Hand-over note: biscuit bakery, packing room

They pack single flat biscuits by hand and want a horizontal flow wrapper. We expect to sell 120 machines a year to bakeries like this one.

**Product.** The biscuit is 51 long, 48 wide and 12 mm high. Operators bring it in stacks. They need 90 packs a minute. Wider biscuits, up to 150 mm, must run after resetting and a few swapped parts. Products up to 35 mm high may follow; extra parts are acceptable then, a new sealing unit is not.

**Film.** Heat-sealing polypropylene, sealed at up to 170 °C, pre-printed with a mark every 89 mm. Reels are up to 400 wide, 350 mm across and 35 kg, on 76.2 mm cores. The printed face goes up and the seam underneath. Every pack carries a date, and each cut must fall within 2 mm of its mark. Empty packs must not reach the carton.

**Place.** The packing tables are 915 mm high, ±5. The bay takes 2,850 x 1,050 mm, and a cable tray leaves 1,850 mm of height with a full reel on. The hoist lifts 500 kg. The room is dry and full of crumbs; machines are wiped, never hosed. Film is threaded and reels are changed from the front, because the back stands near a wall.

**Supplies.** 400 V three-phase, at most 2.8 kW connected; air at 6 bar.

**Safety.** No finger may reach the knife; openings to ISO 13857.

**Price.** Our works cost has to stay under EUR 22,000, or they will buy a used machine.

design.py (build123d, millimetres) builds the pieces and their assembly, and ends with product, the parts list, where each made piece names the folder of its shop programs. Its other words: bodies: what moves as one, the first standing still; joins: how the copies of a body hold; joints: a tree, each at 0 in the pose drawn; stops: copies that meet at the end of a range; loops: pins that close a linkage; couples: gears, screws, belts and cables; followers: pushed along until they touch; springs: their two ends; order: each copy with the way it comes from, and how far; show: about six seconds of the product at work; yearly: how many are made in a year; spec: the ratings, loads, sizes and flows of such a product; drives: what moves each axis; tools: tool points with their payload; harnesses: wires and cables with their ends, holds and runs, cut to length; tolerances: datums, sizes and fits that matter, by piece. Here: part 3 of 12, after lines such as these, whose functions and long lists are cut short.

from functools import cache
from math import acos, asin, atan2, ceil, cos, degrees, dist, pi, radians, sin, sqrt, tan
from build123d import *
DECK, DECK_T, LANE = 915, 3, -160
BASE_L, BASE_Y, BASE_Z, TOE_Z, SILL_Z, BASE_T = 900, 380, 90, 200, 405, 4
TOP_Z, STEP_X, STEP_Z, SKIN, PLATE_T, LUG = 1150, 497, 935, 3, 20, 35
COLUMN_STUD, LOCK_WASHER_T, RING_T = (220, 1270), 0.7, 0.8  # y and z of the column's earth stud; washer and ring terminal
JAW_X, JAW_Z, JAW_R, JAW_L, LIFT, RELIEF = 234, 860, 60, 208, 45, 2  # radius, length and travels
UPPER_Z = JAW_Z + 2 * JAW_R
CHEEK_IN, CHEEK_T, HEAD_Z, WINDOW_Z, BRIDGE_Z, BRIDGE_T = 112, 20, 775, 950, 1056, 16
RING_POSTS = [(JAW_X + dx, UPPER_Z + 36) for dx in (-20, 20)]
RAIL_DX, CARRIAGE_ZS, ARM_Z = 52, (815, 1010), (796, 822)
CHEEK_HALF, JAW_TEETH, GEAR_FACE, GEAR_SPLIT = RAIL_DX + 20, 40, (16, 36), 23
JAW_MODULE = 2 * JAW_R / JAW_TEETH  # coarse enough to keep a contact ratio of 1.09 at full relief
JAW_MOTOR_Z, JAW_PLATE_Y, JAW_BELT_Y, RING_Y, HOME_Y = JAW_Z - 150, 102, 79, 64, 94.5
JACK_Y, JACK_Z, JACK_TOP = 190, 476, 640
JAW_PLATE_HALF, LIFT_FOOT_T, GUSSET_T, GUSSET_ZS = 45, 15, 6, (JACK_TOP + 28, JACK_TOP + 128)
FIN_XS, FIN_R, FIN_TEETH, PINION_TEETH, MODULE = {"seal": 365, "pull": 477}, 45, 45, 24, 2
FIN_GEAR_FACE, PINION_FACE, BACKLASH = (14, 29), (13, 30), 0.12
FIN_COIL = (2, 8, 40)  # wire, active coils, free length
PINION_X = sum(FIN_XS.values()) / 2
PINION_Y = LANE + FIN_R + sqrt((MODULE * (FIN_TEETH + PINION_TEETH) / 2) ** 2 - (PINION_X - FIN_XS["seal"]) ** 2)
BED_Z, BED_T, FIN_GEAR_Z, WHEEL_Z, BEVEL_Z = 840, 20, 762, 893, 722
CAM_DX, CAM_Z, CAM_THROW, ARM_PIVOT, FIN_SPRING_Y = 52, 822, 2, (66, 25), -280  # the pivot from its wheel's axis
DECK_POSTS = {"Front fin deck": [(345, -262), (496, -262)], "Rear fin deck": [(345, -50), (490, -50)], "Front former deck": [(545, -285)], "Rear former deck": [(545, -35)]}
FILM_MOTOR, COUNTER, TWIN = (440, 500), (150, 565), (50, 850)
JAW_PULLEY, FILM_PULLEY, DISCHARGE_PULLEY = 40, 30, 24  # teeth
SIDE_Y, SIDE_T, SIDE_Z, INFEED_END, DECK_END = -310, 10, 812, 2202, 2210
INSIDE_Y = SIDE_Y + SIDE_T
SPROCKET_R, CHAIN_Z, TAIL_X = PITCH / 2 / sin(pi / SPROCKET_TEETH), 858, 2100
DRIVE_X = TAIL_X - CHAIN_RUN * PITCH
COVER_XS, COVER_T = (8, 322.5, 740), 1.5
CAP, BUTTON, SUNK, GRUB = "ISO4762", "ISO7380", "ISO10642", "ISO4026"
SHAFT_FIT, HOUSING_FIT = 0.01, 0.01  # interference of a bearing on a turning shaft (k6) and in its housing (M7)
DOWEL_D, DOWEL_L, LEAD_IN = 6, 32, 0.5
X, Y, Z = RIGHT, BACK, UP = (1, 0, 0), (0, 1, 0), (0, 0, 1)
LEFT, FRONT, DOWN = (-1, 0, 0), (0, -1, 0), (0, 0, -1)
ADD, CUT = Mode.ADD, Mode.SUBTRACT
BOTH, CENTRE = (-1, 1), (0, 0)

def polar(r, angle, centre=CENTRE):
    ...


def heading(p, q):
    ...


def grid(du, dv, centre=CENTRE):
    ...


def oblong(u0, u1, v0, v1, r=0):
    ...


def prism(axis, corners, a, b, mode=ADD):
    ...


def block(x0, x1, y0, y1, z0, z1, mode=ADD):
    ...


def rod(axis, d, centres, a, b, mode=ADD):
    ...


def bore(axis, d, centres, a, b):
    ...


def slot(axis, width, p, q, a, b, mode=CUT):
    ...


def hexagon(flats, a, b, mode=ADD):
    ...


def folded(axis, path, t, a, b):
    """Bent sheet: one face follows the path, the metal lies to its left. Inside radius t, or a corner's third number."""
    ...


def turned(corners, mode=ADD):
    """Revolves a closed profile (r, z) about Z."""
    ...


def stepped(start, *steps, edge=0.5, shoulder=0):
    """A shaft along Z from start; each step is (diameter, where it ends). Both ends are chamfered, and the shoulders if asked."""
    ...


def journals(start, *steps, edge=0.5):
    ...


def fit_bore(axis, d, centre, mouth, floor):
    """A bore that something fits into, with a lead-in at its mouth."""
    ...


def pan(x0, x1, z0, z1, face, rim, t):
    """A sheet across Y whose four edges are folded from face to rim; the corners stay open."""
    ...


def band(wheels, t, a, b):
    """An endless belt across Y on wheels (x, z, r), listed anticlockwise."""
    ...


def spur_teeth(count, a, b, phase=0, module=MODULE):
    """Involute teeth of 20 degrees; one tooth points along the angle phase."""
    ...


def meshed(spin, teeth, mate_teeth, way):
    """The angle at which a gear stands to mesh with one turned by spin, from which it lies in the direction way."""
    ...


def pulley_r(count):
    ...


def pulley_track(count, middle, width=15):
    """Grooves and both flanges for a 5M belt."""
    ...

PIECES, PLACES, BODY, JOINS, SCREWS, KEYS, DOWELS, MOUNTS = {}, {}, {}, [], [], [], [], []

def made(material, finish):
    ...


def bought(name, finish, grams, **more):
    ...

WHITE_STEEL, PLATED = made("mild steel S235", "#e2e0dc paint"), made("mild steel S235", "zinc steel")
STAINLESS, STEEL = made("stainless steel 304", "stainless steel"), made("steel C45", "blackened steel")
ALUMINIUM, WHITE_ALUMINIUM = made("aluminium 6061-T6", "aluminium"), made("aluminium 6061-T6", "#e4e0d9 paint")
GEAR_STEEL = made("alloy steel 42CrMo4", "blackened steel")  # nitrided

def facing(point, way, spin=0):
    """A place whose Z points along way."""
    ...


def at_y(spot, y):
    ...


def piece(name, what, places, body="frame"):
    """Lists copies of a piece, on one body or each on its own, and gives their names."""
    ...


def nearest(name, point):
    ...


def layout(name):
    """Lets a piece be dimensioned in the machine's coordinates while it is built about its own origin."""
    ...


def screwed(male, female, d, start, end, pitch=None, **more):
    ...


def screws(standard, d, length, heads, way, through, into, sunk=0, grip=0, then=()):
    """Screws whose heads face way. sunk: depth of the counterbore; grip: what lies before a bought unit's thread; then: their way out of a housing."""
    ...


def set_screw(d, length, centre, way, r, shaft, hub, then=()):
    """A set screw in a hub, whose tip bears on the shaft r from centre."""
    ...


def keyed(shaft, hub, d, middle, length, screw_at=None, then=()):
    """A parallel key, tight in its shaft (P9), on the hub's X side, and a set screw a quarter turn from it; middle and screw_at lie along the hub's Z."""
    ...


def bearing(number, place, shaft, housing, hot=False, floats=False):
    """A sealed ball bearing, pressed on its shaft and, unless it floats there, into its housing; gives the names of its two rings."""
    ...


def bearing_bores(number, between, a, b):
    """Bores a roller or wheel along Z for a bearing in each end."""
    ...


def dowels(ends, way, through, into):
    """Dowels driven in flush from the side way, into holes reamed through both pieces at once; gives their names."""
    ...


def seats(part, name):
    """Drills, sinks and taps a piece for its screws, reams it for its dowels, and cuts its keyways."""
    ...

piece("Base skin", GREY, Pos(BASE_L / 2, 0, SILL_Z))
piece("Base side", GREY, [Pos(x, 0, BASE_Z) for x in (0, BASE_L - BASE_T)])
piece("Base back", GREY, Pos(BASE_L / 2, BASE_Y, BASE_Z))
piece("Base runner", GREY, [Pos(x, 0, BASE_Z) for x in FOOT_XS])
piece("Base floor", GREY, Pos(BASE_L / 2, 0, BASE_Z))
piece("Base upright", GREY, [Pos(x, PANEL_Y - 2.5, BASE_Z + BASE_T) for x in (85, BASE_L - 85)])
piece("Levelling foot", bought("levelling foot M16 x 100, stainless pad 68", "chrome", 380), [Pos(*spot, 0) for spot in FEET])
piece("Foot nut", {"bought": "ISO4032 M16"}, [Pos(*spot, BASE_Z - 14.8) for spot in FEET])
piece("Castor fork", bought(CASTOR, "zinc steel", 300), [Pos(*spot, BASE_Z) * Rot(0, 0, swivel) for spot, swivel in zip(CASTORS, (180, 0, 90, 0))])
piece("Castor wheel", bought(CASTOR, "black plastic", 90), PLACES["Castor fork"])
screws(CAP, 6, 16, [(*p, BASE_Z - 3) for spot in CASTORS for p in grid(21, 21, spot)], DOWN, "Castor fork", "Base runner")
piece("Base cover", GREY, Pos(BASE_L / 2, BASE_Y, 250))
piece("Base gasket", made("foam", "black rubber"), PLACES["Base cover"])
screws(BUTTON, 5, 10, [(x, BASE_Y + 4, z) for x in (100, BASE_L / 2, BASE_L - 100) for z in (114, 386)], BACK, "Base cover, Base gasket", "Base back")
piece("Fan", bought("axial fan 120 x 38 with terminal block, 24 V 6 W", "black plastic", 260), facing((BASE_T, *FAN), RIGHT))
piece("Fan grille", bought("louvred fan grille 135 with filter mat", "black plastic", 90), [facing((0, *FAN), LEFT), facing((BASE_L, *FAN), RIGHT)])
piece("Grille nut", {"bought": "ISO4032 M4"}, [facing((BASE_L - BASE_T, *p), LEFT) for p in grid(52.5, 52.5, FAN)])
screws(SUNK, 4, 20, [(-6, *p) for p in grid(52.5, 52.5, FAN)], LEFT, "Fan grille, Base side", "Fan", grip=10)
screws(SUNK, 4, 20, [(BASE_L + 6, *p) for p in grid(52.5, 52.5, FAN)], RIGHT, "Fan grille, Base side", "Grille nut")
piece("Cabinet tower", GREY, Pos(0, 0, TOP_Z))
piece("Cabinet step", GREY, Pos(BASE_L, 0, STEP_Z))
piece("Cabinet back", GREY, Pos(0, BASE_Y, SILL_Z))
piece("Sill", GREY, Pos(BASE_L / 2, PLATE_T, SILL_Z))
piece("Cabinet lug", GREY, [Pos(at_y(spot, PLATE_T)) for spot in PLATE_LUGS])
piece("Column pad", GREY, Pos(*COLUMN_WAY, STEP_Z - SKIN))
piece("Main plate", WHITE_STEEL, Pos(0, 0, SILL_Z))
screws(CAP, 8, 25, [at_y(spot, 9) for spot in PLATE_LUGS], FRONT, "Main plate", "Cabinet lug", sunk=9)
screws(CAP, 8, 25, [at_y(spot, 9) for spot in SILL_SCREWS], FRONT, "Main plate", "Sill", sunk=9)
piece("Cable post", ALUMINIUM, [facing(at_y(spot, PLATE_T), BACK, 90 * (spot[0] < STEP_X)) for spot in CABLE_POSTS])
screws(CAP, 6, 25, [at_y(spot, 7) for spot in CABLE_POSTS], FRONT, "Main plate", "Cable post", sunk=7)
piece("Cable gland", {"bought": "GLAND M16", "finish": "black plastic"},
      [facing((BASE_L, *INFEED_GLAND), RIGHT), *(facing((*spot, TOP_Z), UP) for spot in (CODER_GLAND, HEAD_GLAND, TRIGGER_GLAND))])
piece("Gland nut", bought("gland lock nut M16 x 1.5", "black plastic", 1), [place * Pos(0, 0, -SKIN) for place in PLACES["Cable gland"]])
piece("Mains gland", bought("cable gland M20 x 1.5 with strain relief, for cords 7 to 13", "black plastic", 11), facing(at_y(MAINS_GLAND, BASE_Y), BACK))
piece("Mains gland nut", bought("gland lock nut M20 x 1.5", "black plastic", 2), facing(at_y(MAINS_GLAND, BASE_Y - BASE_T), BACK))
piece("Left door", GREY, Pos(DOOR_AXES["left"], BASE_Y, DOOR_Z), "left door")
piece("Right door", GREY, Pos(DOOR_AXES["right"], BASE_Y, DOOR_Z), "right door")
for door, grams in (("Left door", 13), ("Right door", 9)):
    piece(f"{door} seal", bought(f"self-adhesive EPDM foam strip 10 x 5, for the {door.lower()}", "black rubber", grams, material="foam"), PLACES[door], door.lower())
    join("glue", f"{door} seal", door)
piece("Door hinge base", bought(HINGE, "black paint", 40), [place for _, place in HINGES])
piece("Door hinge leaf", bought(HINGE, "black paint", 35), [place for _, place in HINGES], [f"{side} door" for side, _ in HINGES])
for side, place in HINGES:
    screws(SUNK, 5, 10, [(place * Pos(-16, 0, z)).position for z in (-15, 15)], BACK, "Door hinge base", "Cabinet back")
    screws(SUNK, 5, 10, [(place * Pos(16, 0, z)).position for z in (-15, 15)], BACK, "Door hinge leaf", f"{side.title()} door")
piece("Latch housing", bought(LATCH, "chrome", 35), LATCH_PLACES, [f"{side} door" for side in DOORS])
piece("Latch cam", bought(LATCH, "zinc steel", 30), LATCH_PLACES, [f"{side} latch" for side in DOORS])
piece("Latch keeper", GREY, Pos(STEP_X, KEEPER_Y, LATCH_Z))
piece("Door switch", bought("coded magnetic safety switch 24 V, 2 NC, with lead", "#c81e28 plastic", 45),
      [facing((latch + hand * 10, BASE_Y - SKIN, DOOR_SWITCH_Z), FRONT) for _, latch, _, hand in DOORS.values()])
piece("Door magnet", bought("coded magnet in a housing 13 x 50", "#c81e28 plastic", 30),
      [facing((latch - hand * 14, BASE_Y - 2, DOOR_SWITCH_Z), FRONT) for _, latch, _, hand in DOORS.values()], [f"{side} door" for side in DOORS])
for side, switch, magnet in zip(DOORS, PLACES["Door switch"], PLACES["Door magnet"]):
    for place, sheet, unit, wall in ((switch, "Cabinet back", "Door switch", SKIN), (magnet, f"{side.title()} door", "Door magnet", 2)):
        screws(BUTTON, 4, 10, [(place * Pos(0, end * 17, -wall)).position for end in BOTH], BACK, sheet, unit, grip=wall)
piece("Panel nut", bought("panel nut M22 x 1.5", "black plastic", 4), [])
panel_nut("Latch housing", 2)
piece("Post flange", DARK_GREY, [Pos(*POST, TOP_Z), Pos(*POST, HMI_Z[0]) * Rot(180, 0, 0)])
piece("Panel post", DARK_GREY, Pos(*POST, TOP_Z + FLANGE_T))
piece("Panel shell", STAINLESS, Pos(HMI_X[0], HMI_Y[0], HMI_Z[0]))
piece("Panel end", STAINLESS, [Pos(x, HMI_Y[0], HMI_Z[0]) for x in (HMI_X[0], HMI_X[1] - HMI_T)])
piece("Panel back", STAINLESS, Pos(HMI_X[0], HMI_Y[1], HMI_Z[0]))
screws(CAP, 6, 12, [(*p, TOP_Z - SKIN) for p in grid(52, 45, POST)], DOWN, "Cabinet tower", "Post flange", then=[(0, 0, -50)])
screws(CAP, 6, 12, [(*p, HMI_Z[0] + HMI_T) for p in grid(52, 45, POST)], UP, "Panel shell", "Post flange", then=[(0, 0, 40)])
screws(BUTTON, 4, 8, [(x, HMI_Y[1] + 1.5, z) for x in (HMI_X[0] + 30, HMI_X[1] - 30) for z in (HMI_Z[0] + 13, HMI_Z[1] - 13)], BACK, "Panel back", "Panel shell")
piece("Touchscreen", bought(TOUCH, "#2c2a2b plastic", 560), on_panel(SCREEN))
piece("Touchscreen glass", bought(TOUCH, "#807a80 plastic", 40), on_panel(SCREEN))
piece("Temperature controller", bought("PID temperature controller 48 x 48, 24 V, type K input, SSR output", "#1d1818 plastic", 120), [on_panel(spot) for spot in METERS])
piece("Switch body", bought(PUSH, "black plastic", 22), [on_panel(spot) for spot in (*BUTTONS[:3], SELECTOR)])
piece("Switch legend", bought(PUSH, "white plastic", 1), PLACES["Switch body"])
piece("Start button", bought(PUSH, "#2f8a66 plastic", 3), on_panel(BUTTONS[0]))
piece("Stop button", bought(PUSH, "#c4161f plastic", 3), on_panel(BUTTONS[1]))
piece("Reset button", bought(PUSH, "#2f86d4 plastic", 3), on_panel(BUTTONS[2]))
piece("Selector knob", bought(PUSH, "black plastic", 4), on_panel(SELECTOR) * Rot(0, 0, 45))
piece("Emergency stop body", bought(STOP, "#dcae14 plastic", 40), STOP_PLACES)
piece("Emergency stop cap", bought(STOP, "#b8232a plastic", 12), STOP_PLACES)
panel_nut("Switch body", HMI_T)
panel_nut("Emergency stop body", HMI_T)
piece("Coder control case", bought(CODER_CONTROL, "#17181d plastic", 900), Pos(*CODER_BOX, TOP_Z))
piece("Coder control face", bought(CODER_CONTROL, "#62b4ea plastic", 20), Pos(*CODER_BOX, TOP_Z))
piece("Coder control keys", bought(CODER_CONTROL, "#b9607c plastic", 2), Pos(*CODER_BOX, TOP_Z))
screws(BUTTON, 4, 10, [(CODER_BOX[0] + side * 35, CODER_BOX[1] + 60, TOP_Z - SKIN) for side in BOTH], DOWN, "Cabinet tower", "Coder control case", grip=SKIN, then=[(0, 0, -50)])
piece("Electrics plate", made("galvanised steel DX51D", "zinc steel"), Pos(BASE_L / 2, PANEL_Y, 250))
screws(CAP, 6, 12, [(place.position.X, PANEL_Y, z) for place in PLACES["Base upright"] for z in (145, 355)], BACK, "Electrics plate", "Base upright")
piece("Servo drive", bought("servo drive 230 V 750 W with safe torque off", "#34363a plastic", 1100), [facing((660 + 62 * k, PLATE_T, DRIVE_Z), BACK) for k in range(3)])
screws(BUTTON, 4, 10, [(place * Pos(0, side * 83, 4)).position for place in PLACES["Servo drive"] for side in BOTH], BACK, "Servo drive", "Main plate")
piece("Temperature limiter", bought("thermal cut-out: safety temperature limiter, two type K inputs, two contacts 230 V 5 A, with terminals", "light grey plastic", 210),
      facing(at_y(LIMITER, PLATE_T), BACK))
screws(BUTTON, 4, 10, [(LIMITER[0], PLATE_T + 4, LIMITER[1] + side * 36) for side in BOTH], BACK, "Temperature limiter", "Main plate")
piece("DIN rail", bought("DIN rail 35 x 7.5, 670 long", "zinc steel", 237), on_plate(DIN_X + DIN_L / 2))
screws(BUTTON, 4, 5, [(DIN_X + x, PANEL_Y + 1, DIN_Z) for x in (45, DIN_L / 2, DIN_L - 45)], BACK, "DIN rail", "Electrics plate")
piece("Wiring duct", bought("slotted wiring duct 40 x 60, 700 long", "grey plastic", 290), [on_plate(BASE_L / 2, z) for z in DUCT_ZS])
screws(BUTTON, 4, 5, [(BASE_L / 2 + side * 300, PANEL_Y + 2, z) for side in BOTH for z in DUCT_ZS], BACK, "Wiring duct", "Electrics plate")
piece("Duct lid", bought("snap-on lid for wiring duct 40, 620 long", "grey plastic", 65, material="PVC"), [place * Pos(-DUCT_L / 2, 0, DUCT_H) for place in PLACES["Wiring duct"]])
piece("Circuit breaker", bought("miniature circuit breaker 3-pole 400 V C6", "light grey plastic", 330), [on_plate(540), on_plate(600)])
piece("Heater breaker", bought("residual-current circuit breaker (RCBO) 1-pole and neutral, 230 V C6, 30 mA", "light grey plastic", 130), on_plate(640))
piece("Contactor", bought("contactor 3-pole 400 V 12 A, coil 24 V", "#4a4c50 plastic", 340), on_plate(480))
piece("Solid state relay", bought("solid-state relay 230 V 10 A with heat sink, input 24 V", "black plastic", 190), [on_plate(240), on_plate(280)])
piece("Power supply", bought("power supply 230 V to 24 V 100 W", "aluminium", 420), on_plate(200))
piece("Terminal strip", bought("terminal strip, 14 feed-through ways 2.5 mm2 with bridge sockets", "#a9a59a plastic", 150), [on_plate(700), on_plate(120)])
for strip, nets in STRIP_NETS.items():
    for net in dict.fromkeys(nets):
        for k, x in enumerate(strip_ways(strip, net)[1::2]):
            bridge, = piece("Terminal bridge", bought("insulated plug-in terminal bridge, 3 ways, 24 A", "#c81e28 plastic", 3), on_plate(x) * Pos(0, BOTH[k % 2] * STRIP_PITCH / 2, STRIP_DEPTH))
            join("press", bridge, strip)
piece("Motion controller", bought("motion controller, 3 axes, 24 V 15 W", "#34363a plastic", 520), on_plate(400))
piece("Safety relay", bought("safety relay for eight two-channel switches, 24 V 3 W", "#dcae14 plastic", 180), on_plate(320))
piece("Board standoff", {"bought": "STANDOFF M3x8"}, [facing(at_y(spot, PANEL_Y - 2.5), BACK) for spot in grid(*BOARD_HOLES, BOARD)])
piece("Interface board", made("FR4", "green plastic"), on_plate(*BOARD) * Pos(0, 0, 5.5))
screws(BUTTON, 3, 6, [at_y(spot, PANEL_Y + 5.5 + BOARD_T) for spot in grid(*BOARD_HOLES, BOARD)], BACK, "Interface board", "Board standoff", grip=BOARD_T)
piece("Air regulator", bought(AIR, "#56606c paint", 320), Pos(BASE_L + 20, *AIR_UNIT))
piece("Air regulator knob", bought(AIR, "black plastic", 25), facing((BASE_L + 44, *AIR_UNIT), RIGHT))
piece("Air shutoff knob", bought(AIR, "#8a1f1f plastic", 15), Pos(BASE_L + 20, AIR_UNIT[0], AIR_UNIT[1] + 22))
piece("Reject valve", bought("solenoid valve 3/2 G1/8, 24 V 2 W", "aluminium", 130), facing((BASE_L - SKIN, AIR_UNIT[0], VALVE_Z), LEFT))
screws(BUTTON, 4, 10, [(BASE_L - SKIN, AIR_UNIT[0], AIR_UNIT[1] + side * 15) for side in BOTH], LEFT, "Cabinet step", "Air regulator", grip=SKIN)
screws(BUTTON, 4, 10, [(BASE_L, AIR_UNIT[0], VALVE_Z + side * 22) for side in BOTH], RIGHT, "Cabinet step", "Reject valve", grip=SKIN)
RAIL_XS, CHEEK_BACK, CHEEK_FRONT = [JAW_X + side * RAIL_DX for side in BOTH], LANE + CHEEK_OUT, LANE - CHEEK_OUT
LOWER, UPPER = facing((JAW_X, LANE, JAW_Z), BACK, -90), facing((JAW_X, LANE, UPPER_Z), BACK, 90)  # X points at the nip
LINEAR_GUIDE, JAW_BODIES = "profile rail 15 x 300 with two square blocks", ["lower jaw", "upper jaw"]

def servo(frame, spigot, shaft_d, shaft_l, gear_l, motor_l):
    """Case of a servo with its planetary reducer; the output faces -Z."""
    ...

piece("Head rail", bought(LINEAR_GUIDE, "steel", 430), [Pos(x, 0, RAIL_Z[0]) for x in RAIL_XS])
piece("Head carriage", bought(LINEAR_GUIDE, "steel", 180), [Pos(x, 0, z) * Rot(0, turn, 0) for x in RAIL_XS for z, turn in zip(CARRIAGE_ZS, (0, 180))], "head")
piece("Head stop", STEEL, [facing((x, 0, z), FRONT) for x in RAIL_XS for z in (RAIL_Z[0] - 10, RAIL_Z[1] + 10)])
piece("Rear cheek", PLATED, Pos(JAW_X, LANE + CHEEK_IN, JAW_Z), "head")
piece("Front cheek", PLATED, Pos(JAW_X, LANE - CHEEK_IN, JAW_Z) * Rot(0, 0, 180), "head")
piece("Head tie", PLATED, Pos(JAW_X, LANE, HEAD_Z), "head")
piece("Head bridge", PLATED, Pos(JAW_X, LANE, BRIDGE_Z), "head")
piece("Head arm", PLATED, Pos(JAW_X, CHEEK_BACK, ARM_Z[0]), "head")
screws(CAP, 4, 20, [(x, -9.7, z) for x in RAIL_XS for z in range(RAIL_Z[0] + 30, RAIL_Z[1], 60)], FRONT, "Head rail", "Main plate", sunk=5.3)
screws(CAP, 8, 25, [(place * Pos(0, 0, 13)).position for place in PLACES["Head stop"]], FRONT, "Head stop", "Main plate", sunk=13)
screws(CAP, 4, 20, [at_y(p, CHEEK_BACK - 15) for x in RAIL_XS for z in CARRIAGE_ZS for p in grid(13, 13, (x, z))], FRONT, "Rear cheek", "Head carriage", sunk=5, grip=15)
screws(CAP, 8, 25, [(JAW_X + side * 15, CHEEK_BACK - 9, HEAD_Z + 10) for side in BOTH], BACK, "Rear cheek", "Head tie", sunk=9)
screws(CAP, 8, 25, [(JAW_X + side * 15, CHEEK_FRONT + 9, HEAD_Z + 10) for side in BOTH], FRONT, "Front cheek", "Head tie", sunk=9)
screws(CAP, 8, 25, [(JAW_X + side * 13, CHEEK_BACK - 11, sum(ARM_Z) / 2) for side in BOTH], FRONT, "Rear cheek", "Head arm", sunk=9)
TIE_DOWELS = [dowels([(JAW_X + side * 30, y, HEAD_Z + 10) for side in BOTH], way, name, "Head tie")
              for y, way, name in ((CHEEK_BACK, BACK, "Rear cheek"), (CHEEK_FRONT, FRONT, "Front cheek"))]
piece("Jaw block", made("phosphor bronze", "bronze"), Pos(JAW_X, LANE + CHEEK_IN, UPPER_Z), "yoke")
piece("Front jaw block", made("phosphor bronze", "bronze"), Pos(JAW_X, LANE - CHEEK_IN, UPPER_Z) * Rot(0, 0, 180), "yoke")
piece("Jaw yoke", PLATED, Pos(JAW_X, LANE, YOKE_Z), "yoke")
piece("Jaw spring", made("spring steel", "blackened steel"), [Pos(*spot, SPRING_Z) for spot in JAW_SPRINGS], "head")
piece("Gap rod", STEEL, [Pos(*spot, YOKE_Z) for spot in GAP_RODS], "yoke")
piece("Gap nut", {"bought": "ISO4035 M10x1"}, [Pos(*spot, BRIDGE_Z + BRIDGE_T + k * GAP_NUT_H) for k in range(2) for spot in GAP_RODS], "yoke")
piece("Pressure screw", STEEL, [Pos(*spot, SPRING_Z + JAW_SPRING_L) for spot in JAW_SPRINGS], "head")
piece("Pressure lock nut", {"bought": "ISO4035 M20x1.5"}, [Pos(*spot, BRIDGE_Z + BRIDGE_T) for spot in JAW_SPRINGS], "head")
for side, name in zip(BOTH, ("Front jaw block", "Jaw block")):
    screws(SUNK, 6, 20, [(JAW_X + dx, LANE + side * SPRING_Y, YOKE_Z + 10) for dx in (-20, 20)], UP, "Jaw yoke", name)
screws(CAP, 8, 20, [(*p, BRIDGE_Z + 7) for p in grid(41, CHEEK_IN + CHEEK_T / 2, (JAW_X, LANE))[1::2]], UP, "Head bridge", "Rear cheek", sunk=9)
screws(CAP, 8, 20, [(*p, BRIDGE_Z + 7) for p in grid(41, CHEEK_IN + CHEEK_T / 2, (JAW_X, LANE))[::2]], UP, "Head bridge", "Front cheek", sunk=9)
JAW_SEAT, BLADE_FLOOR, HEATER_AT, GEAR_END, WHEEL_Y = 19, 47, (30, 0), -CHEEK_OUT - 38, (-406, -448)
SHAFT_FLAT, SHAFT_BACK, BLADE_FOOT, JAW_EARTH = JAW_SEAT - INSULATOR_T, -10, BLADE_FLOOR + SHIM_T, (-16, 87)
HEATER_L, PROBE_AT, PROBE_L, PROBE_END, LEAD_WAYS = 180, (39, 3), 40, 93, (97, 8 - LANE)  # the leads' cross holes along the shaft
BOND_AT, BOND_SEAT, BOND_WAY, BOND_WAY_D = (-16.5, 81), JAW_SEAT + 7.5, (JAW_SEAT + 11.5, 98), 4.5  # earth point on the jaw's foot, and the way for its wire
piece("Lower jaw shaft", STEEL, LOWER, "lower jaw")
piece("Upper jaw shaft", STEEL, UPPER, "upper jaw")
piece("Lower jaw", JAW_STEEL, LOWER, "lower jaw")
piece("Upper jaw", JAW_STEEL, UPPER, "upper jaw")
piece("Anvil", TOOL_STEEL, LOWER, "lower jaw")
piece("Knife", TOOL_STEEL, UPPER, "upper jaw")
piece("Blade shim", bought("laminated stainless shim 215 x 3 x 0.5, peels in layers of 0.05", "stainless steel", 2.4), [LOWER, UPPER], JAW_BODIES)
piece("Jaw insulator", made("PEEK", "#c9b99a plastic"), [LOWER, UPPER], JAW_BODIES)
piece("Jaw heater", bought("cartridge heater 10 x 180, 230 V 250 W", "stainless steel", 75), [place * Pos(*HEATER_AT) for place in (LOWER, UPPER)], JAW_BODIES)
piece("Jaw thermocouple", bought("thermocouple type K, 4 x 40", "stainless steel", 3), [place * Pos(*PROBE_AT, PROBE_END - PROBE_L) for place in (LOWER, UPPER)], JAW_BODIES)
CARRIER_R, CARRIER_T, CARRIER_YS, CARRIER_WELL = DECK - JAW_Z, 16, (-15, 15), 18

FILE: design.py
def make_pack_carrier():
    # A change part: two of these bear the pack at the decks' height, all the time that the jaw is away
    with BuildPart() as part:
        a, b = -CARRIER_T / 2, CARRIER_T / 2
        rod(Z, 2 * CARRIER_R, CENTRE, a, b)
        half = [(SHAFT_BACK, 22.1), (SHAFT_FLAT - 8, 22.1), (SHAFT_FLAT, 26, 6), (CARRIER_R - 9, 26), (CARRIER_R - 9, CARRIER_R), (JAW_R, CARRIER_R)]  # 4 of air to the hot jaw
        prism(Z, half + [(x, -y, *rest) for x, y, *rest in half[::-1]], a, b, CUT)
        bore(Z, 14, [(SHAFT_BACK + 3, side * 19) for side in BOTH], a, b)  # room for the shaft's corners
        seats(part, "Pack carrier")
    return part.part


piece("Pack carrier", ALUMINIUM, [LOWER * Pos(0, 0, y) for y in CARRIER_YS], "lower jaw")


def make_jaw_earth_washer():
    with BuildPart() as part:
        turned(oblong(2.15, 4, 0, LOCK_WASHER_T))
    return part.part


def earth_screw(point, way, metal):
    """Clamps a ring terminal on a toothed washer; gives the screw's name."""
    washer, = piece("Jaw earth washer", bought("toothed lock washer DIN 6798 A 4.3", "zinc steel", 0.2), facing(point, way), BODY[f"{metal}-1"])
    screws(BUTTON, 4, 8, [point + way * (LOCK_WASHER_T + RING_T)], way, washer, metal)
    return SCREWS[-1]["copy"]


JAW_EARTH_SCREWS = []  # in the shaft and in the jaw, on both sides of the insulator
for place, level, blade in ((LOWER, "Lower", "Anvil"), (UPPER, "Upper", "Knife")):
    frame = Plane(place)
    screws(CAP, 5, 30, [(place * Pos(JAW_SEAT + 8, *p)).position for p in grid(16.5, 70)], frame.x_dir, f"{level} jaw, Jaw insulator", f"{level} jaw shaft")
    JAW_EARTH_SCREWS.append((earth_screw((place * Pos(SHAFT_BACK, *JAW_EARTH)).position, -frame.x_dir, f"{level} jaw shaft"),
                             earth_screw((place * Pos(BOND_SEAT, *BOND_AT)).position, frame.x_dir, f"{level} jaw")))
    for along in (-70, 70):
        set_screw(4, 6, (place * Pos(BLADE_FLOOR + 4, 0, along)).position, frame.y_dir, 1.5, blade, f"{level} jaw")
    set_screw(4, 6, (place * Pos(*HEATER_AT)).position, frame.y_dir, 4.98, "Jaw heater", f"{level} jaw")
    set_screw(4, 6, (place * Pos(*PROBE_AT, HEATER_L / 2 - 10)).position, frame.y_dir, 1.98, "Jaw thermocouple", f"{level} jaw")
screws(CAP, 5, 35, [(JAW_X, LANE + y, JAW_Z - CARRIER_R + CARRIER_WELL) for y in CARRIER_YS], DOWN, "Pack carrier", "Lower jaw shaft", sunk=CARRIER_WELL)


LOWER_BEARINGS, UPPER_BEARINGS = (
    [bearing(6005, facing((JAW_X, LANE + way[1] * CHEEK_IN, z), way), shaft, seat, hot=True, floats=way == FRONT) for way, seat in zip((BACK, FRONT), housings)]
    for z, shaft, housings in ((JAW_Z, "Lower jaw shaft", ("Rear cheek", "Front cheek")), (UPPER_Z, "Upper jaw shaft", ("Jaw block", "Front jaw block"))))


GEAR_PLACES = [facing((JAW_X, LANE + GEAR_END, z), BACK, 90) for z in (JAW_Z, UPPER_Z)]


def jaw_teeth(a, b):
    """The keyway lies a quarter pitch off a tooth, so that the gears mesh with the jaws shut."""
    spur_teeth(JAW_TEETH, a, b, phase=90 / JAW_TEETH, module=JAW_MODULE)


def make_jaw_gear():
    with BuildPart() as part:
        jaw_teeth(*GEAR_FACE)
        rod(Z, 44, CENTRE, 0, GEAR_FACE[0])
        fit_bore(Z, 25, CENTRE, GEAR_FACE[1], 0)
        seats(part, "Jaw gear")
    return part.part


piece("Jaw gear", GEAR_STEEL, GEAR_PLACES[0], "lower jaw")


def make_split_gear():
    with BuildPart() as part:
        jaw_teeth(GEAR_SPLIT, GEAR_FACE[1])
        rod(Z, 43.9, CENTRE, 0, GEAR_SPLIT)
        fit_bore(Z, 25, CENTRE, GEAR_FACE[1], 0)
        seats(part, "Split gear")
    return part.part


piece("Split gear", GEAR_STEEL, GEAR_PLACES[1], "upper jaw")


def make_split_gear_ring():
    # Turned on the hub within its screw holes and clamped, it takes up the backlash
    with BuildPart() as part:
        jaw_teeth(GEAR_FACE[0], GEAR_SPLIT)
        fit_bore(Z, 44, CENTRE, GEAR_SPLIT, GEAR_FACE[0])
        seats(part, "Split gear ring")
    return part.part


piece("Split gear ring", GEAR_STEEL, GEAR_PLACES[1], "upper jaw")
screws(CAP, 6, 16, [(GEAR_PLACES[1] * Pos(*polar(38, 30 + 120 * k), GEAR_FACE[0])).position for k in range(3)], FRONT, "Split gear ring", "Split gear")
keyed("Lower jaw shaft", "Jaw gear", 25, 18, 28, screw_at=8)
keyed("Upper jaw shaft", "Split gear", 25, 18, 28, screw_at=8)
GEAR_GUARD_Y, SHUTTER_Y, NIP_Z = CHEEK_FRONT - 44, -2, JAW_Z + JAW_R


def make_gear_guard():
    # Rides on the head and shuts the gears in
    with BuildPart() as part:
        with layout("Gear guard"):
            pan(JAW_X - JAW_R - 8, JAW_X + JAW_R + 8, JAW_Z - JAW_R - 8, UPPER_Z + JAW_R + 10, GEAR_GUARD_Y, CHEEK_FRONT - 1, COVER_T)
            bore(Y, 24, (JAW_X, JAW_Z), GEAR_GUARD_Y, GEAR_GUARD_Y + COVER_T)
        seats(part, "Gear guard")
    return part.part


piece("Gear guard", STAINLESS, Pos(JAW_X, GEAR_GUARD_Y, JAW_Z), "head")


def make_gear_guard_post():
    with BuildPart() as part:
        stepped(0, (12, CHEEK_FRONT - GEAR_GUARD_Y - COVER_T))
        seats(part, "Gear guard post")
    return part.part


piece("Gear guard post", ALUMINIUM, [facing((x, CHEEK_FRONT, NIP_Z), FRONT) for x in RAIL_XS], "head")


def make_slot_shutter():
    # Rides on the head and covers the main plate's slot at every height
    with BuildPart() as part:
        with layout("Slot shutter"):
            prism(Y, oblong(JAW_X - 34.5, JAW_X + 34.5, ARM_Z[0] - LIFT - 11, RING_POSTS[0][1] + LIFT + 20, 4), SHUTTER_Y - COVER_T, SHUTTER_Y)
            block(JAW_X - 25.5, JAW_X + 25.5, SHUTTER_Y - COVER_T, SHUTTER_Y, ARM_Z[0] - 0.5, ARM_Z[1] + 0.5, CUT)
            bore(Y, 31, [(JAW_X, JAW_Z), (JAW_X, UPPER_Z)], SHUTTER_Y - COVER_T, SHUTTER_Y)
            bore(Y, 18, RING_POSTS, SHUTTER_Y - COVER_T, SHUTTER_Y)
        seats(part, "Slot shutter")
    return part.part


piece("Slot shutter", STAINLESS, Pos(JAW_X, SHUTTER_Y, JAW_Z), "head")


def make_shutter_post():
    with BuildPart() as part:
        stepped(0, (12, SHUTTER_Y - COVER_T - CHEEK_BACK))
        seats(part, "Shutter post")
    return part.part


piece("Shutter post", ALUMINIUM, [facing((JAW_X + side * 24, CHEEK_BACK, NIP_Z), BACK) for side in BOTH], "head")
screws(CAP, 5, 60, [(x, GEAR_GUARD_Y, NIP_Z) for x in RAIL_XS], FRONT, "Gear guard, Gear guard post", "Front cheek")
screws(CAP, 5, 35, [(place.position.X, SHUTTER_Y, NIP_Z) for place in PLACES["Shutter post"]], BACK, "Slot shutter, Shutter post", "Rear cheek")
HANDWHEEL = "safety disc handwheel 140 with revolving handle, on a push-to-engage clutch hub with release spring, bore 14"
HANDWHEEL_PLACE, CLUTCH_TRAVEL = facing((JAW_X, WHEEL_Y[0], JAW_Z), FRONT), 4


def make_handwheel():
    # Idles on its hub, handle down, while the jaws run; it turns them only while it is pushed in
    with BuildPart() as part:
        rear = 3 + CLUTCH_TRAVEL
        turned([(12.05, rear), (19, rear), (21, 22, 6), (56, 30, 4), (71, 30, 9), (71, 52, 9), (52, 52, 7), (48, 40, 3), (20, 40), (20, 42), (15.2, 42), (15.2, 39), (12.05, 39)])
        with Locations((0, -61, 51)):
            turned([(0, 0), (6, 0), (6, 12), (10.5, 44, 30), (9.5, 70, 3), (0, 70)])
    return part.part


piece("Handwheel", bought(HANDWHEEL, "black plastic", 480), HANDWHEEL_PLACE, "handwheel")


def make_handwheel_hub():
    with BuildPart() as part:
        stepped(0, (36, 3), (24, 39), (30, 42))  # dogs, spring and needle bearing inside
        bore(Z, 14, CENTRE, 0, 42)
        seats(part, "Handwheel hub")
    return part.part


piece("Handwheel hub", bought(HANDWHEEL, "blackened steel", 115), HANDWHEEL_PLACE, "lower jaw")


def make_handwheel_ring():
    with BuildPart() as part:
        turned(oblong(20, 33, 40, 41.5))
    return part.part


piece("Handwheel ring", bought(HANDWHEEL, "aluminium", 10), HANDWHEEL_PLACE, "handwheel")


def make_handwheel_handle_cap():
    with BuildPart() as part:
        stepped(0, (11, 1.5))
    return part.part


piece("Handwheel handle cap", bought(HANDWHEEL, "chrome", 1), HANDWHEEL_PLACE * Pos(0, -61, 121), "handwheel")


def make_end_washer():
    with BuildPart() as part:
        stepped(0, (17, 4))
        seats(part, "End washer")
    return part.part


piece("End washer", STAINLESS, [])

def end_washer(point, way, shaft):
    """A washer and screw on the end of a shaft."""
    washer, = piece("End washer", STAINLESS, facing(point, way), BODY[nearest(shaft, point)])
    screws(SUNK, 5, 16, [Vector(point) + Vector(way) * 4], way, washer, shaft)
    return washer


keyed("Lower jaw shaft", "Handwheel hub", 14, 13, 20)
HANDWHEEL_WASHER = end_washer((JAW_X, WHEEL_Y[1], JAW_Z), FRONT, "Lower jaw shaft")
SLIP_RING, RING_PLACES = "through-bore slip ring 25, 5 ways 230 V 5 A, with shrouded screw terminals on stator and rotor", [facing((JAW_X, RING_Y, z), BACK) for z in (JAW_Z, UPPER_Z)]


def make_slip_ring_rotor():
    with BuildPart() as part:
        turned([(12.5, -41), (20, -41), (20, -33.1), (16, -33.1), (16, -1), (12.5, -1)])
        seats(part, "Slip ring rotor")
    return part.part


piece("Slip ring rotor", bought(SLIP_RING, "aluminium", 70), RING_PLACES, JAW_BODIES)


def make_slip_ring_stator():
    with BuildPart() as part:
        turned(oblong(16.05, 28, -33, 0))
        seats(part, "Slip ring stator")
    return part.part


piece("Slip ring stator", bought(SLIP_RING, "black plastic", 130), RING_PLACES, ["head", "yoke"])


def make_slip_ring_strap():
    with BuildPart() as part:
        folded(X, [(-32, 0), (3, 0), (3, NIP_Z + 15 - ARM_Z[1])], 3, -29, 29)
        bore(Y, 30, (0, JAW_Z - ARM_Z[1]), 0, 3)
        seats(part, "Slip ring strap")
    return part.part


piece("Slip ring strap", PLATED, Pos(JAW_X, RING_Y, ARM_Z[1]), "head")


def make_slip_ring_post():
    with BuildPart() as part:
        turned(oblong(3.5, 6, 0, RING_Y - CHEEK_BACK))
    return part.part


piece("Slip ring post", STAINLESS, [facing(at_y(spot, CHEEK_BACK), BACK) for spot in RING_POSTS], "yoke")


def make_slip_ring_plate():
    # Stands on the rear jaw block, so that the upper stator lifts with its shaft
    with BuildPart() as part:
        prism(Y, oblong(-30, 30, -24, RING_POSTS[0][1] - UPPER_Z + 10, 5), 0, 3)
        bore(Y, 26, CENTRE, 0, 3)
        seats(part, "Slip ring plate")
    return part.part


piece("Slip ring plate", PLATED, Pos(JAW_X, RING_Y, UPPER_Z), "yoke")
screws(CAP, 6, 110, [at_y(spot, RING_Y + 3) for spot in RING_POSTS], BACK, "Slip ring plate, Slip ring post", "Jaw block")
for z, level, holder in ((JAW_Z, "Lower", "Slip ring strap"), (UPPER_Z, "Upper", "Slip ring plate")):
    set_screw(4, 6, (JAW_X, RING_Y - 37, z), RIGHT, 12.5, f"{level} jaw shaft", "Slip ring rotor")
    screws(SUNK, 4, 12, [(JAW_X + side * 22, RING_Y + 3, z) for side in BOTH], BACK, holder, "Slip ring stator", grip=3)
screws(CAP, 5, 30, [(JAW_X + side * 16, RING_Y - 22, ARM_Z[0]) for side in BOTH], DOWN, "Head arm", "Slip ring strap")
JAW_SERVO = "servo 230 V 750 W with planetary gearbox 80, 10:1"


def make_jaw_motor_plate():
    with BuildPart() as part:
        with layout("Jaw motor plate"):
            prism(Y, oblong(JAW_X - JAW_PLATE_HALF, JAW_X + JAW_PLATE_HALF, JACK_TOP + LIFT_FOOT_T, ARM_Z[1], 3), JAW_PLATE_Y, JAW_PLATE_Y + 12)
            fit_bore(Y, 60, (JAW_X, JAW_MOTOR_Z), JAW_PLATE_Y + 12, JAW_PLATE_Y + 7)  # spigot of the planetary 80
            bore(Y, 40, (JAW_X, JAW_MOTOR_Z), JAW_PLATE_Y, JAW_PLATE_Y + 7)
            for side in BOTH:
                slot(Y, 9.5, *((JAW_X + side * 13, sum(ARM_Z) / 2 + end * 2) for end in BOTH), JAW_PLATE_Y, JAW_PLATE_Y + 12)  # take-up of the belt
        seats(part, "Jaw motor plate")
    return part.part


piece("Jaw motor plate", PLATED, Pos(JAW_X, JAW_PLATE_Y, JAW_MOTOR_Z), "head")


def make_jaw_servo_case():
    with BuildPart() as part:
        servo(80, 60, 20, 40, 95, 135)
        seats(part, "Jaw servo case")
    return part.part


piece("Jaw servo case", bought(JAW_SERVO, "black paint", 5000), facing((JAW_X, JAW_PLATE_Y + 12, JAW_MOTOR_Z), BACK), "head")


def make_jaw_servo_shaft():
    with BuildPart() as part:
        stepped(-40, (20, 39.9))
        seats(part, "Jaw servo shaft")
    return part.part


piece("Jaw servo shaft", bought(JAW_SERVO, "steel", 200), PLACES["Jaw servo case"], "jaw servo")


def make_jaw_pulley():
    with BuildPart() as part:
        pulley_track(JAW_PULLEY, 0)
        rod(Z, 38, CENTRE, 10, 20)
        bore(Z, 20, CENTRE, -10, 20)
        seats(part, "Jaw pulley")
    return part.part


piece("Jaw pulley", bought("timing pulley 40-5M-15, bore 20", "aluminium", 170), facing((JAW_X, JAW_BELT_Y, JAW_Z), BACK, 90), "lower jaw")


def make_torque_limiter():
    # Lets go when the jaws close on an item, before 3 mm of it can drive the yoke solid, and comes in again in time
    with BuildPart() as part:
        stepped(-35, (42, -28), (55, -14), (65, -12), (40, 20))  # setting nut, disc springs and balls inside
        pulley_track(JAW_PULLEY, 0)
        bore(Z, 20, CENTRE, -35, 20)
        seats(part, "Torque limiter")
    return part.part


piece("Torque limiter", bought("ball-detent torque limiter set to 15 N m, one position a turn, bore 20, with timing pulley 40-5M-15", "blackened steel", 530),
      facing((JAW_X, JAW_BELT_Y, JAW_MOTOR_Z), BACK, 90), "jaw servo")


def make_jaw_belt():
    with BuildPart() as part:
        band([(0, 0, pulley_r(JAW_PULLEY)), (0, JAW_MOTOR_Z - JAW_Z, pulley_r(JAW_PULLEY))], 1.7, -7.5, 7.5)
    return part.part


piece("Jaw belt", bought("timing belt 500-5M-15", "black rubber", 30, material="rubber"), Pos(JAW_X, JAW_BELT_Y, JAW_Z), "head")
keyed("Lower jaw shaft", "Jaw pulley-1", 20, 6, 20, screw_at=15)
keyed("Jaw servo shaft", "Torque limiter", 20, 8, 20, screw_at=15, then=[(50, 0, 0), (0, 400, 0)])
screws(CAP, 6, 16, [at_y(polar(35, 45 + 90 * k, (JAW_X, JAW_MOTOR_Z)), JAW_PLATE_Y + 6) for k in range(4)], FRONT, "Jaw motor plate", "Jaw servo case", sunk=6, grip=6)
screws(CAP, 8, 25, [(JAW_X + side * 13, JAW_PLATE_Y + 12, sum(ARM_Z) / 2) for side in BOTH], BACK, "Jaw motor plate", "Head arm")
JACK, JACK_PLACE = "worm screw jack 5 kN, self-locking lead screw Tr16 x 4, 4:1", Pos(JAW_X, JACK_Y, JACK_Z)


def make_lift_foot():
    with BuildPart() as part:
        block(-JAW_PLATE_HALF, JAW_PLATE_HALF, JAW_PLATE_Y - JACK_Y, 25, 0, LIFT_FOOT_T)
        seats(part, "Lift foot")
    return part.part


piece("Lift foot", PLATED, Pos(JAW_X, JACK_Y, JACK_TOP), "head")


def make_lift_gusset():
    # Two of these take the jack's force from the foot to the motor plate, with their screws in shear
    with BuildPart() as part:
        with layout("Lift gusset"):
            front, back, low, top = JAW_PLATE_Y - 3, JACK_Y + 25, JACK_TOP - 2, GUSSET_ZS[1] + 10
            prism(X, [(front, low, 3), (back, low, 3), (back, low + 20, 3), (front + 20, top, 3), (front, top, 3)], JAW_X - JAW_PLATE_HALF - GUSSET_T, JAW_X - JAW_PLATE_HALF)
        seats(part, "Lift gusset")
    return part.part


piece("Lift gusset", PLATED, [Pos(JAW_X + side * (JAW_PLATE_HALF + GUSSET_T / 2), JAW_PLATE_Y, JACK_TOP) for side in BOTH], "head")


def make_jack_case():
    with BuildPart() as part:
        block(-50, 50, -45, 45, SILL_Z - JACK_Z, SILL_Z - JACK_Z + 10)
        rod(Z, 40, CENTRE, SILL_Z - JACK_Z, 50)
        block(-32, 32, -28, 28, -25, 25)
        bore(Z, 16.1, CENTRE, -60, 50)
        bore(X, 10.1, CENTRE, -32, 0)
        bore(X, 16.2, CENTRE, -24.05, -8)
        seats(part, "Jack case")
    return part.part


piece("Jack case", bought(JACK, "#2d5d9f paint", 1300), JACK_PLACE)


def make_jack_spindle():
    with BuildPart() as part:
        stepped(-50, (16, JACK_TOP - JACK_Z - 8), (50, JACK_TOP - JACK_Z))
        seats(part, "Jack spindle")
    return part.part


piece("Jack spindle", bought(JACK, "steel", 420), JACK_PLACE, "head")


def make_jack_worm():
    with BuildPart() as part:
        stepped(8.1, (16, 24), (10, 60))
    return part.part


piece("Jack worm", bought(JACK, "steel", 50), facing(JACK_PLACE.position, LEFT), "height knob")


def make_slip_coupling():
    # The head takes 0.3 N m to lift; against a stop the knob slips, and the jack pushes with 1.1 kN at most
    with BuildPart() as part:
        stepped(0, (22, 15), (26, 27), (24, 42))  # friction discs and spring inside
        bore(Z, 10, CENTRE, 0, 21)
        bore(Z, 12, CENTRE, 22, 42)
        seats(part, "Slip coupling")
    return part.part


piece("Slip coupling", bought("friction slip coupling 26 x 42 set to 0.7 N m, bores 10 and 12", "aluminium", 50), facing((JAW_X - 40, JACK_Y, JACK_Z), LEFT), "height knob")


def make_height_shaft():
    with BuildPart() as part:
        stepped(22, (12, JAW_X + 5))
    return part.part


piece("Height shaft", STAINLESS, PLACES["Slip coupling"], "height knob")


def make_height_shaft_bracket():
    with BuildPart() as part:
        with layout("Height shaft bracket"):
            prism(X, [(PLATE_T, 508), (JACK_Y - 20, JACK_Z - 16, 20), (JACK_Y + 16, JACK_Z - 16, 8), (JACK_Y + 16, JACK_Z + 16, 8), (PLATE_T + 36, 550, 20), (PLATE_T, 550)], 45, 61)
            bore(X, 12.1, (JACK_Y, JACK_Z), 45, 61)
        seats(part, "Height shaft bracket")
    return part.part


piece("Height shaft bracket", ALUMINIUM, Pos(53, PLATE_T, JACK_Z))


def make_height_knob():
    with BuildPart() as part:
        turned([(6, 0), (15, 0), (15, 24), (31.5, 24, 4), (31.5, 60, 6), (0, 60), (0, 31), (6, 31)])
        bore(Z, 8, [polar(34, 30 * k) for k in range(12)], 24, 60)
        seats(part, "Height knob")
    return part.part


piece("Height knob", bought("fluted hand knob 63 with position dial, bore 12", "black plastic", 130), facing((-14, JACK_Y, JACK_Z), LEFT), "height knob")
for way in (LEFT, RIGHT):
    x = JAW_X + way[0] * (JAW_PLATE_HALF + GUSSET_T)
    screws(CAP, 6, 16, [(x, JAW_PLATE_Y + 6, z) for z in GUSSET_ZS], way, "Lift gusset", "Jaw motor plate")
    screws(CAP, 6, 16, [(x, y, JACK_TOP + LIFT_FOOT_T / 2) for y in (JACK_Y - 60, JACK_Y + 14)], way, "Lift gusset", "Lift foot")
screws(CAP, 6, 16, [(JAW_X + side * 18, JACK_Y, JACK_TOP - 8) for side in BOTH], DOWN, "Jack spindle", "Lift foot")
screws(CAP, 6, 16, [(*p, SILL_Z + 10) for p in grid(42, 37, (JAW_X, JACK_Y))], UP, "Jack case", "Base skin", then=[(0, 0, 110)])
screws(CAP, 8, 25, [(53, 9, z) for z in (520, 538)], FRONT, "Main plate", "Height shaft bracket", sunk=9)
set_screw(5, 6, (JAW_X - 50, JACK_Y, JACK_Z), BACK, 5, "Jack worm", "Slip coupling")
set_screw(5, 6, (JAW_X - 75, JACK_Y, JACK_Z), BACK, 6, "Height shaft", "Slip coupling")
set_screw(5, 6, (-26, JACK_Y, JACK_Z), BACK, 6, "Height shaft", "Height knob")


# ---- Fin sealer: a pulling and a heated pair of wheels; the front wheels swing open
FIN_WHEELS = {f"{pair} {side} wheel": (x, LANE + way * FIN_R) for pair, x in FIN_XS.items() for side, way in (("rear", 1), ("front", -1))}
FIN_SPINS = {pair: meshed(0, PINION_TEETH, FIN_TEETH, heading((PINION_X, PINION_Y), (x, LANE + FIN_R))) for pair, x in FIN_XS.items()}
FIN_PLACES = [Pos(x, LANE + way * FIN_R, FIN_GEAR_Z) * Rot(0, 0, spin) for pair, x in FIN_XS.items()
              for way, spin in ((1, FIN_SPINS[pair]), (-1, meshed(FIN_SPINS[pair], FIN_TEETH, FIN_TEETH, -90)))]
ARM_BODIES, ARM_T, TAIL_FACE, FIN_SPRING_L = [f"{pair} arm" for pair in FIN_XS], 22, CAM_DX + 15.4 - CAM_THROW, 32
ARM_PIVOTS = [(x + ARM_PIVOT[0], LANE - FIN_R + ARM_PIVOT[1]) for x in FIN_XS.values()]
CARTRIDGE_Z = (-43, 32)  # from the underside of the bed
CAM_SQUARE = (78, 90)


def make_fin_bed():
    with BuildPart() as part:
        with layout("Fin bed"):
            prism(Z, [(324, 0), (324, INSIDE_Y), (600, INSIDE_Y), (600, LANE - 30), (554, LANE - 12, 6), (554, LANE + 12, 6), (600, LANE + 30), (600, 0)], BED_Z, BED_Z + BED_T)
            for x in FIN_XS.values():
                fit_bore(Z, 42, (x, LANE + FIN_R), BED_Z, BED_Z + BED_T)
            bore(Z, 69, [(x, LANE - FIN_R - 1) for x in FIN_XS.values()], BED_Z, BED_Z + BED_T)
            bore(Z, 10, ARM_PIVOTS, BED_Z, BED_Z + BED_T)
            bore(Z, 8, [spot for spots in DECK_POSTS.values() for spot in spots], BED_Z, BED_Z + BED_T)
        seats(part, "Fin bed")
    return part.part


piece("Fin bed", ALUMINIUM, Pos(PINION_X, 0, BED_Z))


def make_fin_cartridge():
    with BuildPart() as part:
        low, high = CARTRIDGE_Z
        journals(low, (41.97, -8), (62, 0), (41.97, high))
        bearing_bores(6002, 28, low, high)
        seats(part, "Fin cartridge")
    return part.part


piece("Fin cartridge", STEEL, [Pos(*spot, BED_Z) for spot in FIN_WHEELS.values()], ["frame", "seal arm", "frame", "pull arm"])


def make_fin_arm():
    with BuildPart() as part:
        prism(Z, [(-32, 37, 20), (-32, -32, 20), (28, -32, 14), (40, -14, 8), (TAIL_FACE, -14, 6), (TAIL_FACE, -91), (78, -91), (78, 37, 12)], -ARM_T, 0)
        rod(Z, 20, ARM_PIVOT, 0, 7.9)
        fit_bore(Z, 42, CENTRE, 0, -ARM_T)
        bore(Z, 14, ARM_PIVOT, -ARM_T, 8)
        bore(X, 14.5, (FIN_SPRING_Y - LANE + FIN_R, -ARM_T / 2), 75, 78)
        seats(part, "Fin arm")
    return part.part


piece("Fin arm", ALUMINIUM, [Pos(x, LANE - FIN_R, BED_Z - 8) for x in FIN_XS.values()], ARM_BODIES)


def make_arm_stud():
    with BuildPart() as part:
        stepped(-33, (22, -30.05), (13.95, 0), (7.8, 3), (10, 16), edge=1, shoulder=LEAD_IN)
        hexagon(17, -39, -33)
    return part.part


piece("Arm stud", STEEL, [Pos(*spot, BED_Z) for spot in ARM_PIVOTS])


def make_spring_lug():
    with BuildPart() as part:
        block(0, 16, -18, 18, -30, 0)
        bore(X, 14.5, (0, -8 - ARM_T / 2), 0, 3)
        seats(part, "Spring lug")
    return part.part


piece("Spring lug", ALUMINIUM, [Pos(x + 72 + FIN_SPRING_L, FIN_SPRING_Y, BED_Z) for x in FIN_XS.values()])


def make_fin_spring():
    with BuildPart() as part:
        turned(oblong(7 - FIN_COIL[0], 7, 0, FIN_SPRING_L))
    return part.part


piece("Fin spring", made("spring steel", "steel"), [facing((x + 75, FIN_SPRING_Y, BED_Z - 8 - ARM_T / 2), RIGHT) for x in FIN_XS.values()])


def make_opening_cam():
    # Turned through the front cover with the square key of the doors
    with BuildPart() as part:
        stepped(-1, (11.95, CAM_SQUARE[0]), edge=0.3)
        block(-3.95, 3.95, -3.95, 3.95, CAM_SQUARE[0] - 1, CAM_SQUARE[1])
        rod(Z, 30, (-CAM_THROW, 0), -16, -0.1)
    return part.part


piece("Opening cam", STAINLESS, [facing((x + CAM_DX, INSIDE_Y, CAM_Z), FRONT) for x in FIN_XS.values()], [f"{pair} cam" for pair in FIN_XS])


def make_cam_collar():
    with BuildPart() as part:
        turned(oblong(6, 11, 0, 12))
        seats(part, "Cam collar")
    return part.part


piece("Cam collar", bought("set collar DIN 705 A 12", "zinc steel", 24),
      [place * Pos(0, 0, SIDE_T + 0.1) for place in PLACES["Opening cam"]], [f"{pair} cam" for pair in FIN_XS])


def make_fin_shaft():
    with BuildPart() as part:
        low, high = (BED_Z - FIN_GEAR_Z + z for z in CARTRIDGE_Z)
        journals(0, (15, low), (15 + SHAFT_FIT, low + 9), (19, high - 9), (15 + SHAFT_FIT, WHEEL_Z - FIN_GEAR_Z), (12, WHEEL_Z - FIN_GEAR_Z + 12.5))
        seats(part, "Fin shaft")
    return part.part


piece("Fin shaft", STEEL, FIN_PLACES, list(FIN_WHEELS))


def make_fin_wheel():
    with BuildPart() as part:
        grooves = [p for k in range(5) for p in ((FIN_R, 4 + 2 * k), (FIN_R - 0.5, 4 + 2 * k), (FIN_R - 0.5, 5 + 2 * k), (FIN_R, 5 + 2 * k))]
        turned([(6, LEAD_IN), (6 + LEAD_IN, 0), (FIN_R - 1, 0), (FIN_R, 1), *grooves, (FIN_R, 16), (FIN_R - 1, 17), (9, 17), (9, 13), (6, 13)])
        seats(part, "Fin wheel")
    return part.part


piece("Fin wheel", STAINLESS, [Pos(0, 0, WHEEL_Z - FIN_GEAR_Z) * place for place in FIN_PLACES], list(FIN_WHEELS))


def make_fin_gear():
    with BuildPart() as part:
        spur_teeth(FIN_TEETH, *FIN_GEAR_FACE)
        rod(Z, 30, CENTRE, 0, FIN_GEAR_FACE[0])
        fit_bore(Z, 15, CENTRE, FIN_GEAR_FACE[1], 0)
        seats(part, "Fin gear")
    return part.part


piece("Fin gear", GEAR_STEEL, FIN_PLACES, list(FIN_WHEELS))
SEAL_WHEELS = [Pos(*spot, BED_Z + CARTRIDGE_Z[1]) for spot in list(FIN_WHEELS.values())[:2]]
FIN_HEATER, CUP_T, BRUSH_RING_H = "rotary ring heater 80 in brass, 230 V 150 W, with thermocouple and enclosed five-way brush ring", 5, 8


def make_heater_cup():
    # Carries the brush ring and keeps the heat off the bearings
    with BuildPart() as part:
        turned([(21.05, -10), (31, -10), (31, CUP_T), (12, CUP_T), (12, 0), (21.05, 0)])
        seats(part, "Heater cup")
    return part.part


piece("Heater cup", made("PEEK", "#c9b99a plastic"), SEAL_WHEELS, ["frame", "seal arm"])

def make_fin_heater():
    # Screwed to the underside of its wheel, it turns with it
    with BuildPart() as part:
        turned([(10, 0.5), (14, 0.5), (14, BRUSH_RING_H + 0.5), (40, BRUSH_RING_H + 0.5), *((r, WHEEL_Z - BED_Z - CARTRIDGE_Z[1] - CUP_T) for r in (40, 10))])
        seats(part, "Fin heater")
    return part.part


piece("Fin heater", bought(FIN_HEATER, "brass", 290), [Pos(0, 0, BED_Z + CARTRIDGE_Z[1] + CUP_T - FIN_GEAR_Z) * place for place in FIN_PLACES[:2]], list(FIN_WHEELS)[:2])


def make_fin_brush_ring():
    with BuildPart() as part:
        turned(oblong(14.05, 40, 0, BRUSH_RING_H))
        seats(part, "Fin brush ring")
    return part.part


piece("Fin brush ring", bought(FIN_HEATER, "stainless steel", 130), [place * Pos(0, 0, CUP_T) for place in SEAL_WHEELS], ["frame", "seal arm"])
screws(CAP, 8, 25, [(x, PLATE_T - 9, BED_Z + BED_T / 2) for x in (345, 410, 475, 540)], BACK, "Main plate", "Fin bed", sunk=9, then=[(0, 150, 0), (-100, 0, 0)])
BED_DOWELS = dowels([(x, PLATE_T, BED_Z + BED_T / 2) for x in (365, 520)], BACK, "Main plate", "Fin bed")
FIN_BEARINGS, FIN_WASHERS = [], []
for k, spot in enumerate(FIN_WHEELS.values()):
    FIN_BEARINGS.append([bearing(6002, Pos(*spot, BED_Z + z), "Fin shaft", "Fin cartridge", hot=k < 2) for z in (CARTRIDGE_Z[0], CARTRIDGE_Z[1] - 9)])
    FIN_WASHERS.append(end_washer((*spot, WHEEL_Z + 13), UP, "Fin shaft"))
    keyed("Fin shaft", f"Fin gear-{k + 1}", 15, 15, 20, screw_at=7)
    keyed("Fin shaft", f"Fin wheel-{k + 1}", 12, 6.5, 10)
for x, pivot in zip(FIN_XS.values(), ARM_PIVOTS):
    screws(CAP, 5, 16, [(*polar(26, 90 + 120 * k, (x, LANE + FIN_R)), BED_Z - 8) for k in range(3)], DOWN, "Fin cartridge", "Fin bed")
    screws(CAP, 5, 16, [(*polar(26, 90 + 120 * k, (x, LANE - FIN_R)), BED_Z) for k in range(3)], UP, "Fin cartridge", "Fin arm")
    screws(CAP, 5, 30, [(x + 81 + FIN_SPRING_L, FIN_SPRING_Y + side * 12, BED_Z + BED_T) for side in BOTH], UP, "Fin bed", "Spring lug")
    screwed("Arm stud", "Fin bed", 10, (*pivot, BED_Z + 3), (*pivot, BED_Z + 16))
    set_screw(5, 6, (x + CAM_DX, SIDE_Y - 6.1, CAM_Z), UP, 5.975, "Opening cam", "Cam collar")
for place, wheel in zip(SEAL_WHEELS, PLACES["Fin wheel"]):
    screws(CAP, 4, 16, [(wheel * Pos(*polar(26, 60 + 120 * k), 10.5)).position for k in range(3)], UP, "Fin wheel", "Fin heater", sunk=6.5, grip=10.5)
    screws(SUNK, 3, 20, [(place * Pos(0, side * 26, -10)).position for side in BOTH], DOWN, "Heater cup", "Fin brush ring", grip=10 + CUP_T)
    set_screw(4, 6, (place * Pos(0, 0, -5)).position, LEFT, 41.97 / 2, "Fin cartridge", "Heater cup")


# ---- Film drive: one servo turns the fin wheels and, through a countershaft, the discharge belt
BEVEL, SERVO = "bevel gearbox 65, 1:1, flanged", "servo 230 V 400 W with planetary gearbox 60, 10:1"
MOTORS, BEVEL_IN = [FILM_MOTOR, (DRIVE_X, CHAIN_Z)], (PINION_X, BEVEL_Z)


def make_bevel_case():
    with BuildPart() as part:
        block(-32, 32, -32, 32, -32, 32)
        rod(Y, 50, CENTRE, 32, -PINION_Y)
        prism(Y, oblong(-36, 36, -36, 36, 6), -PINION_Y - 12, -PINION_Y)
        bore(Y, 14.1, CENTRE, 0, -PINION_Y)
        bore(Z, 14.1, CENTRE, -20, 32)
        seats(part, "Bevel case")
    return part.part


piece("Bevel case", bought(BEVEL, "#2d5d9f paint", 1900), Pos(PINION_X, PINION_Y, BEVEL_Z))
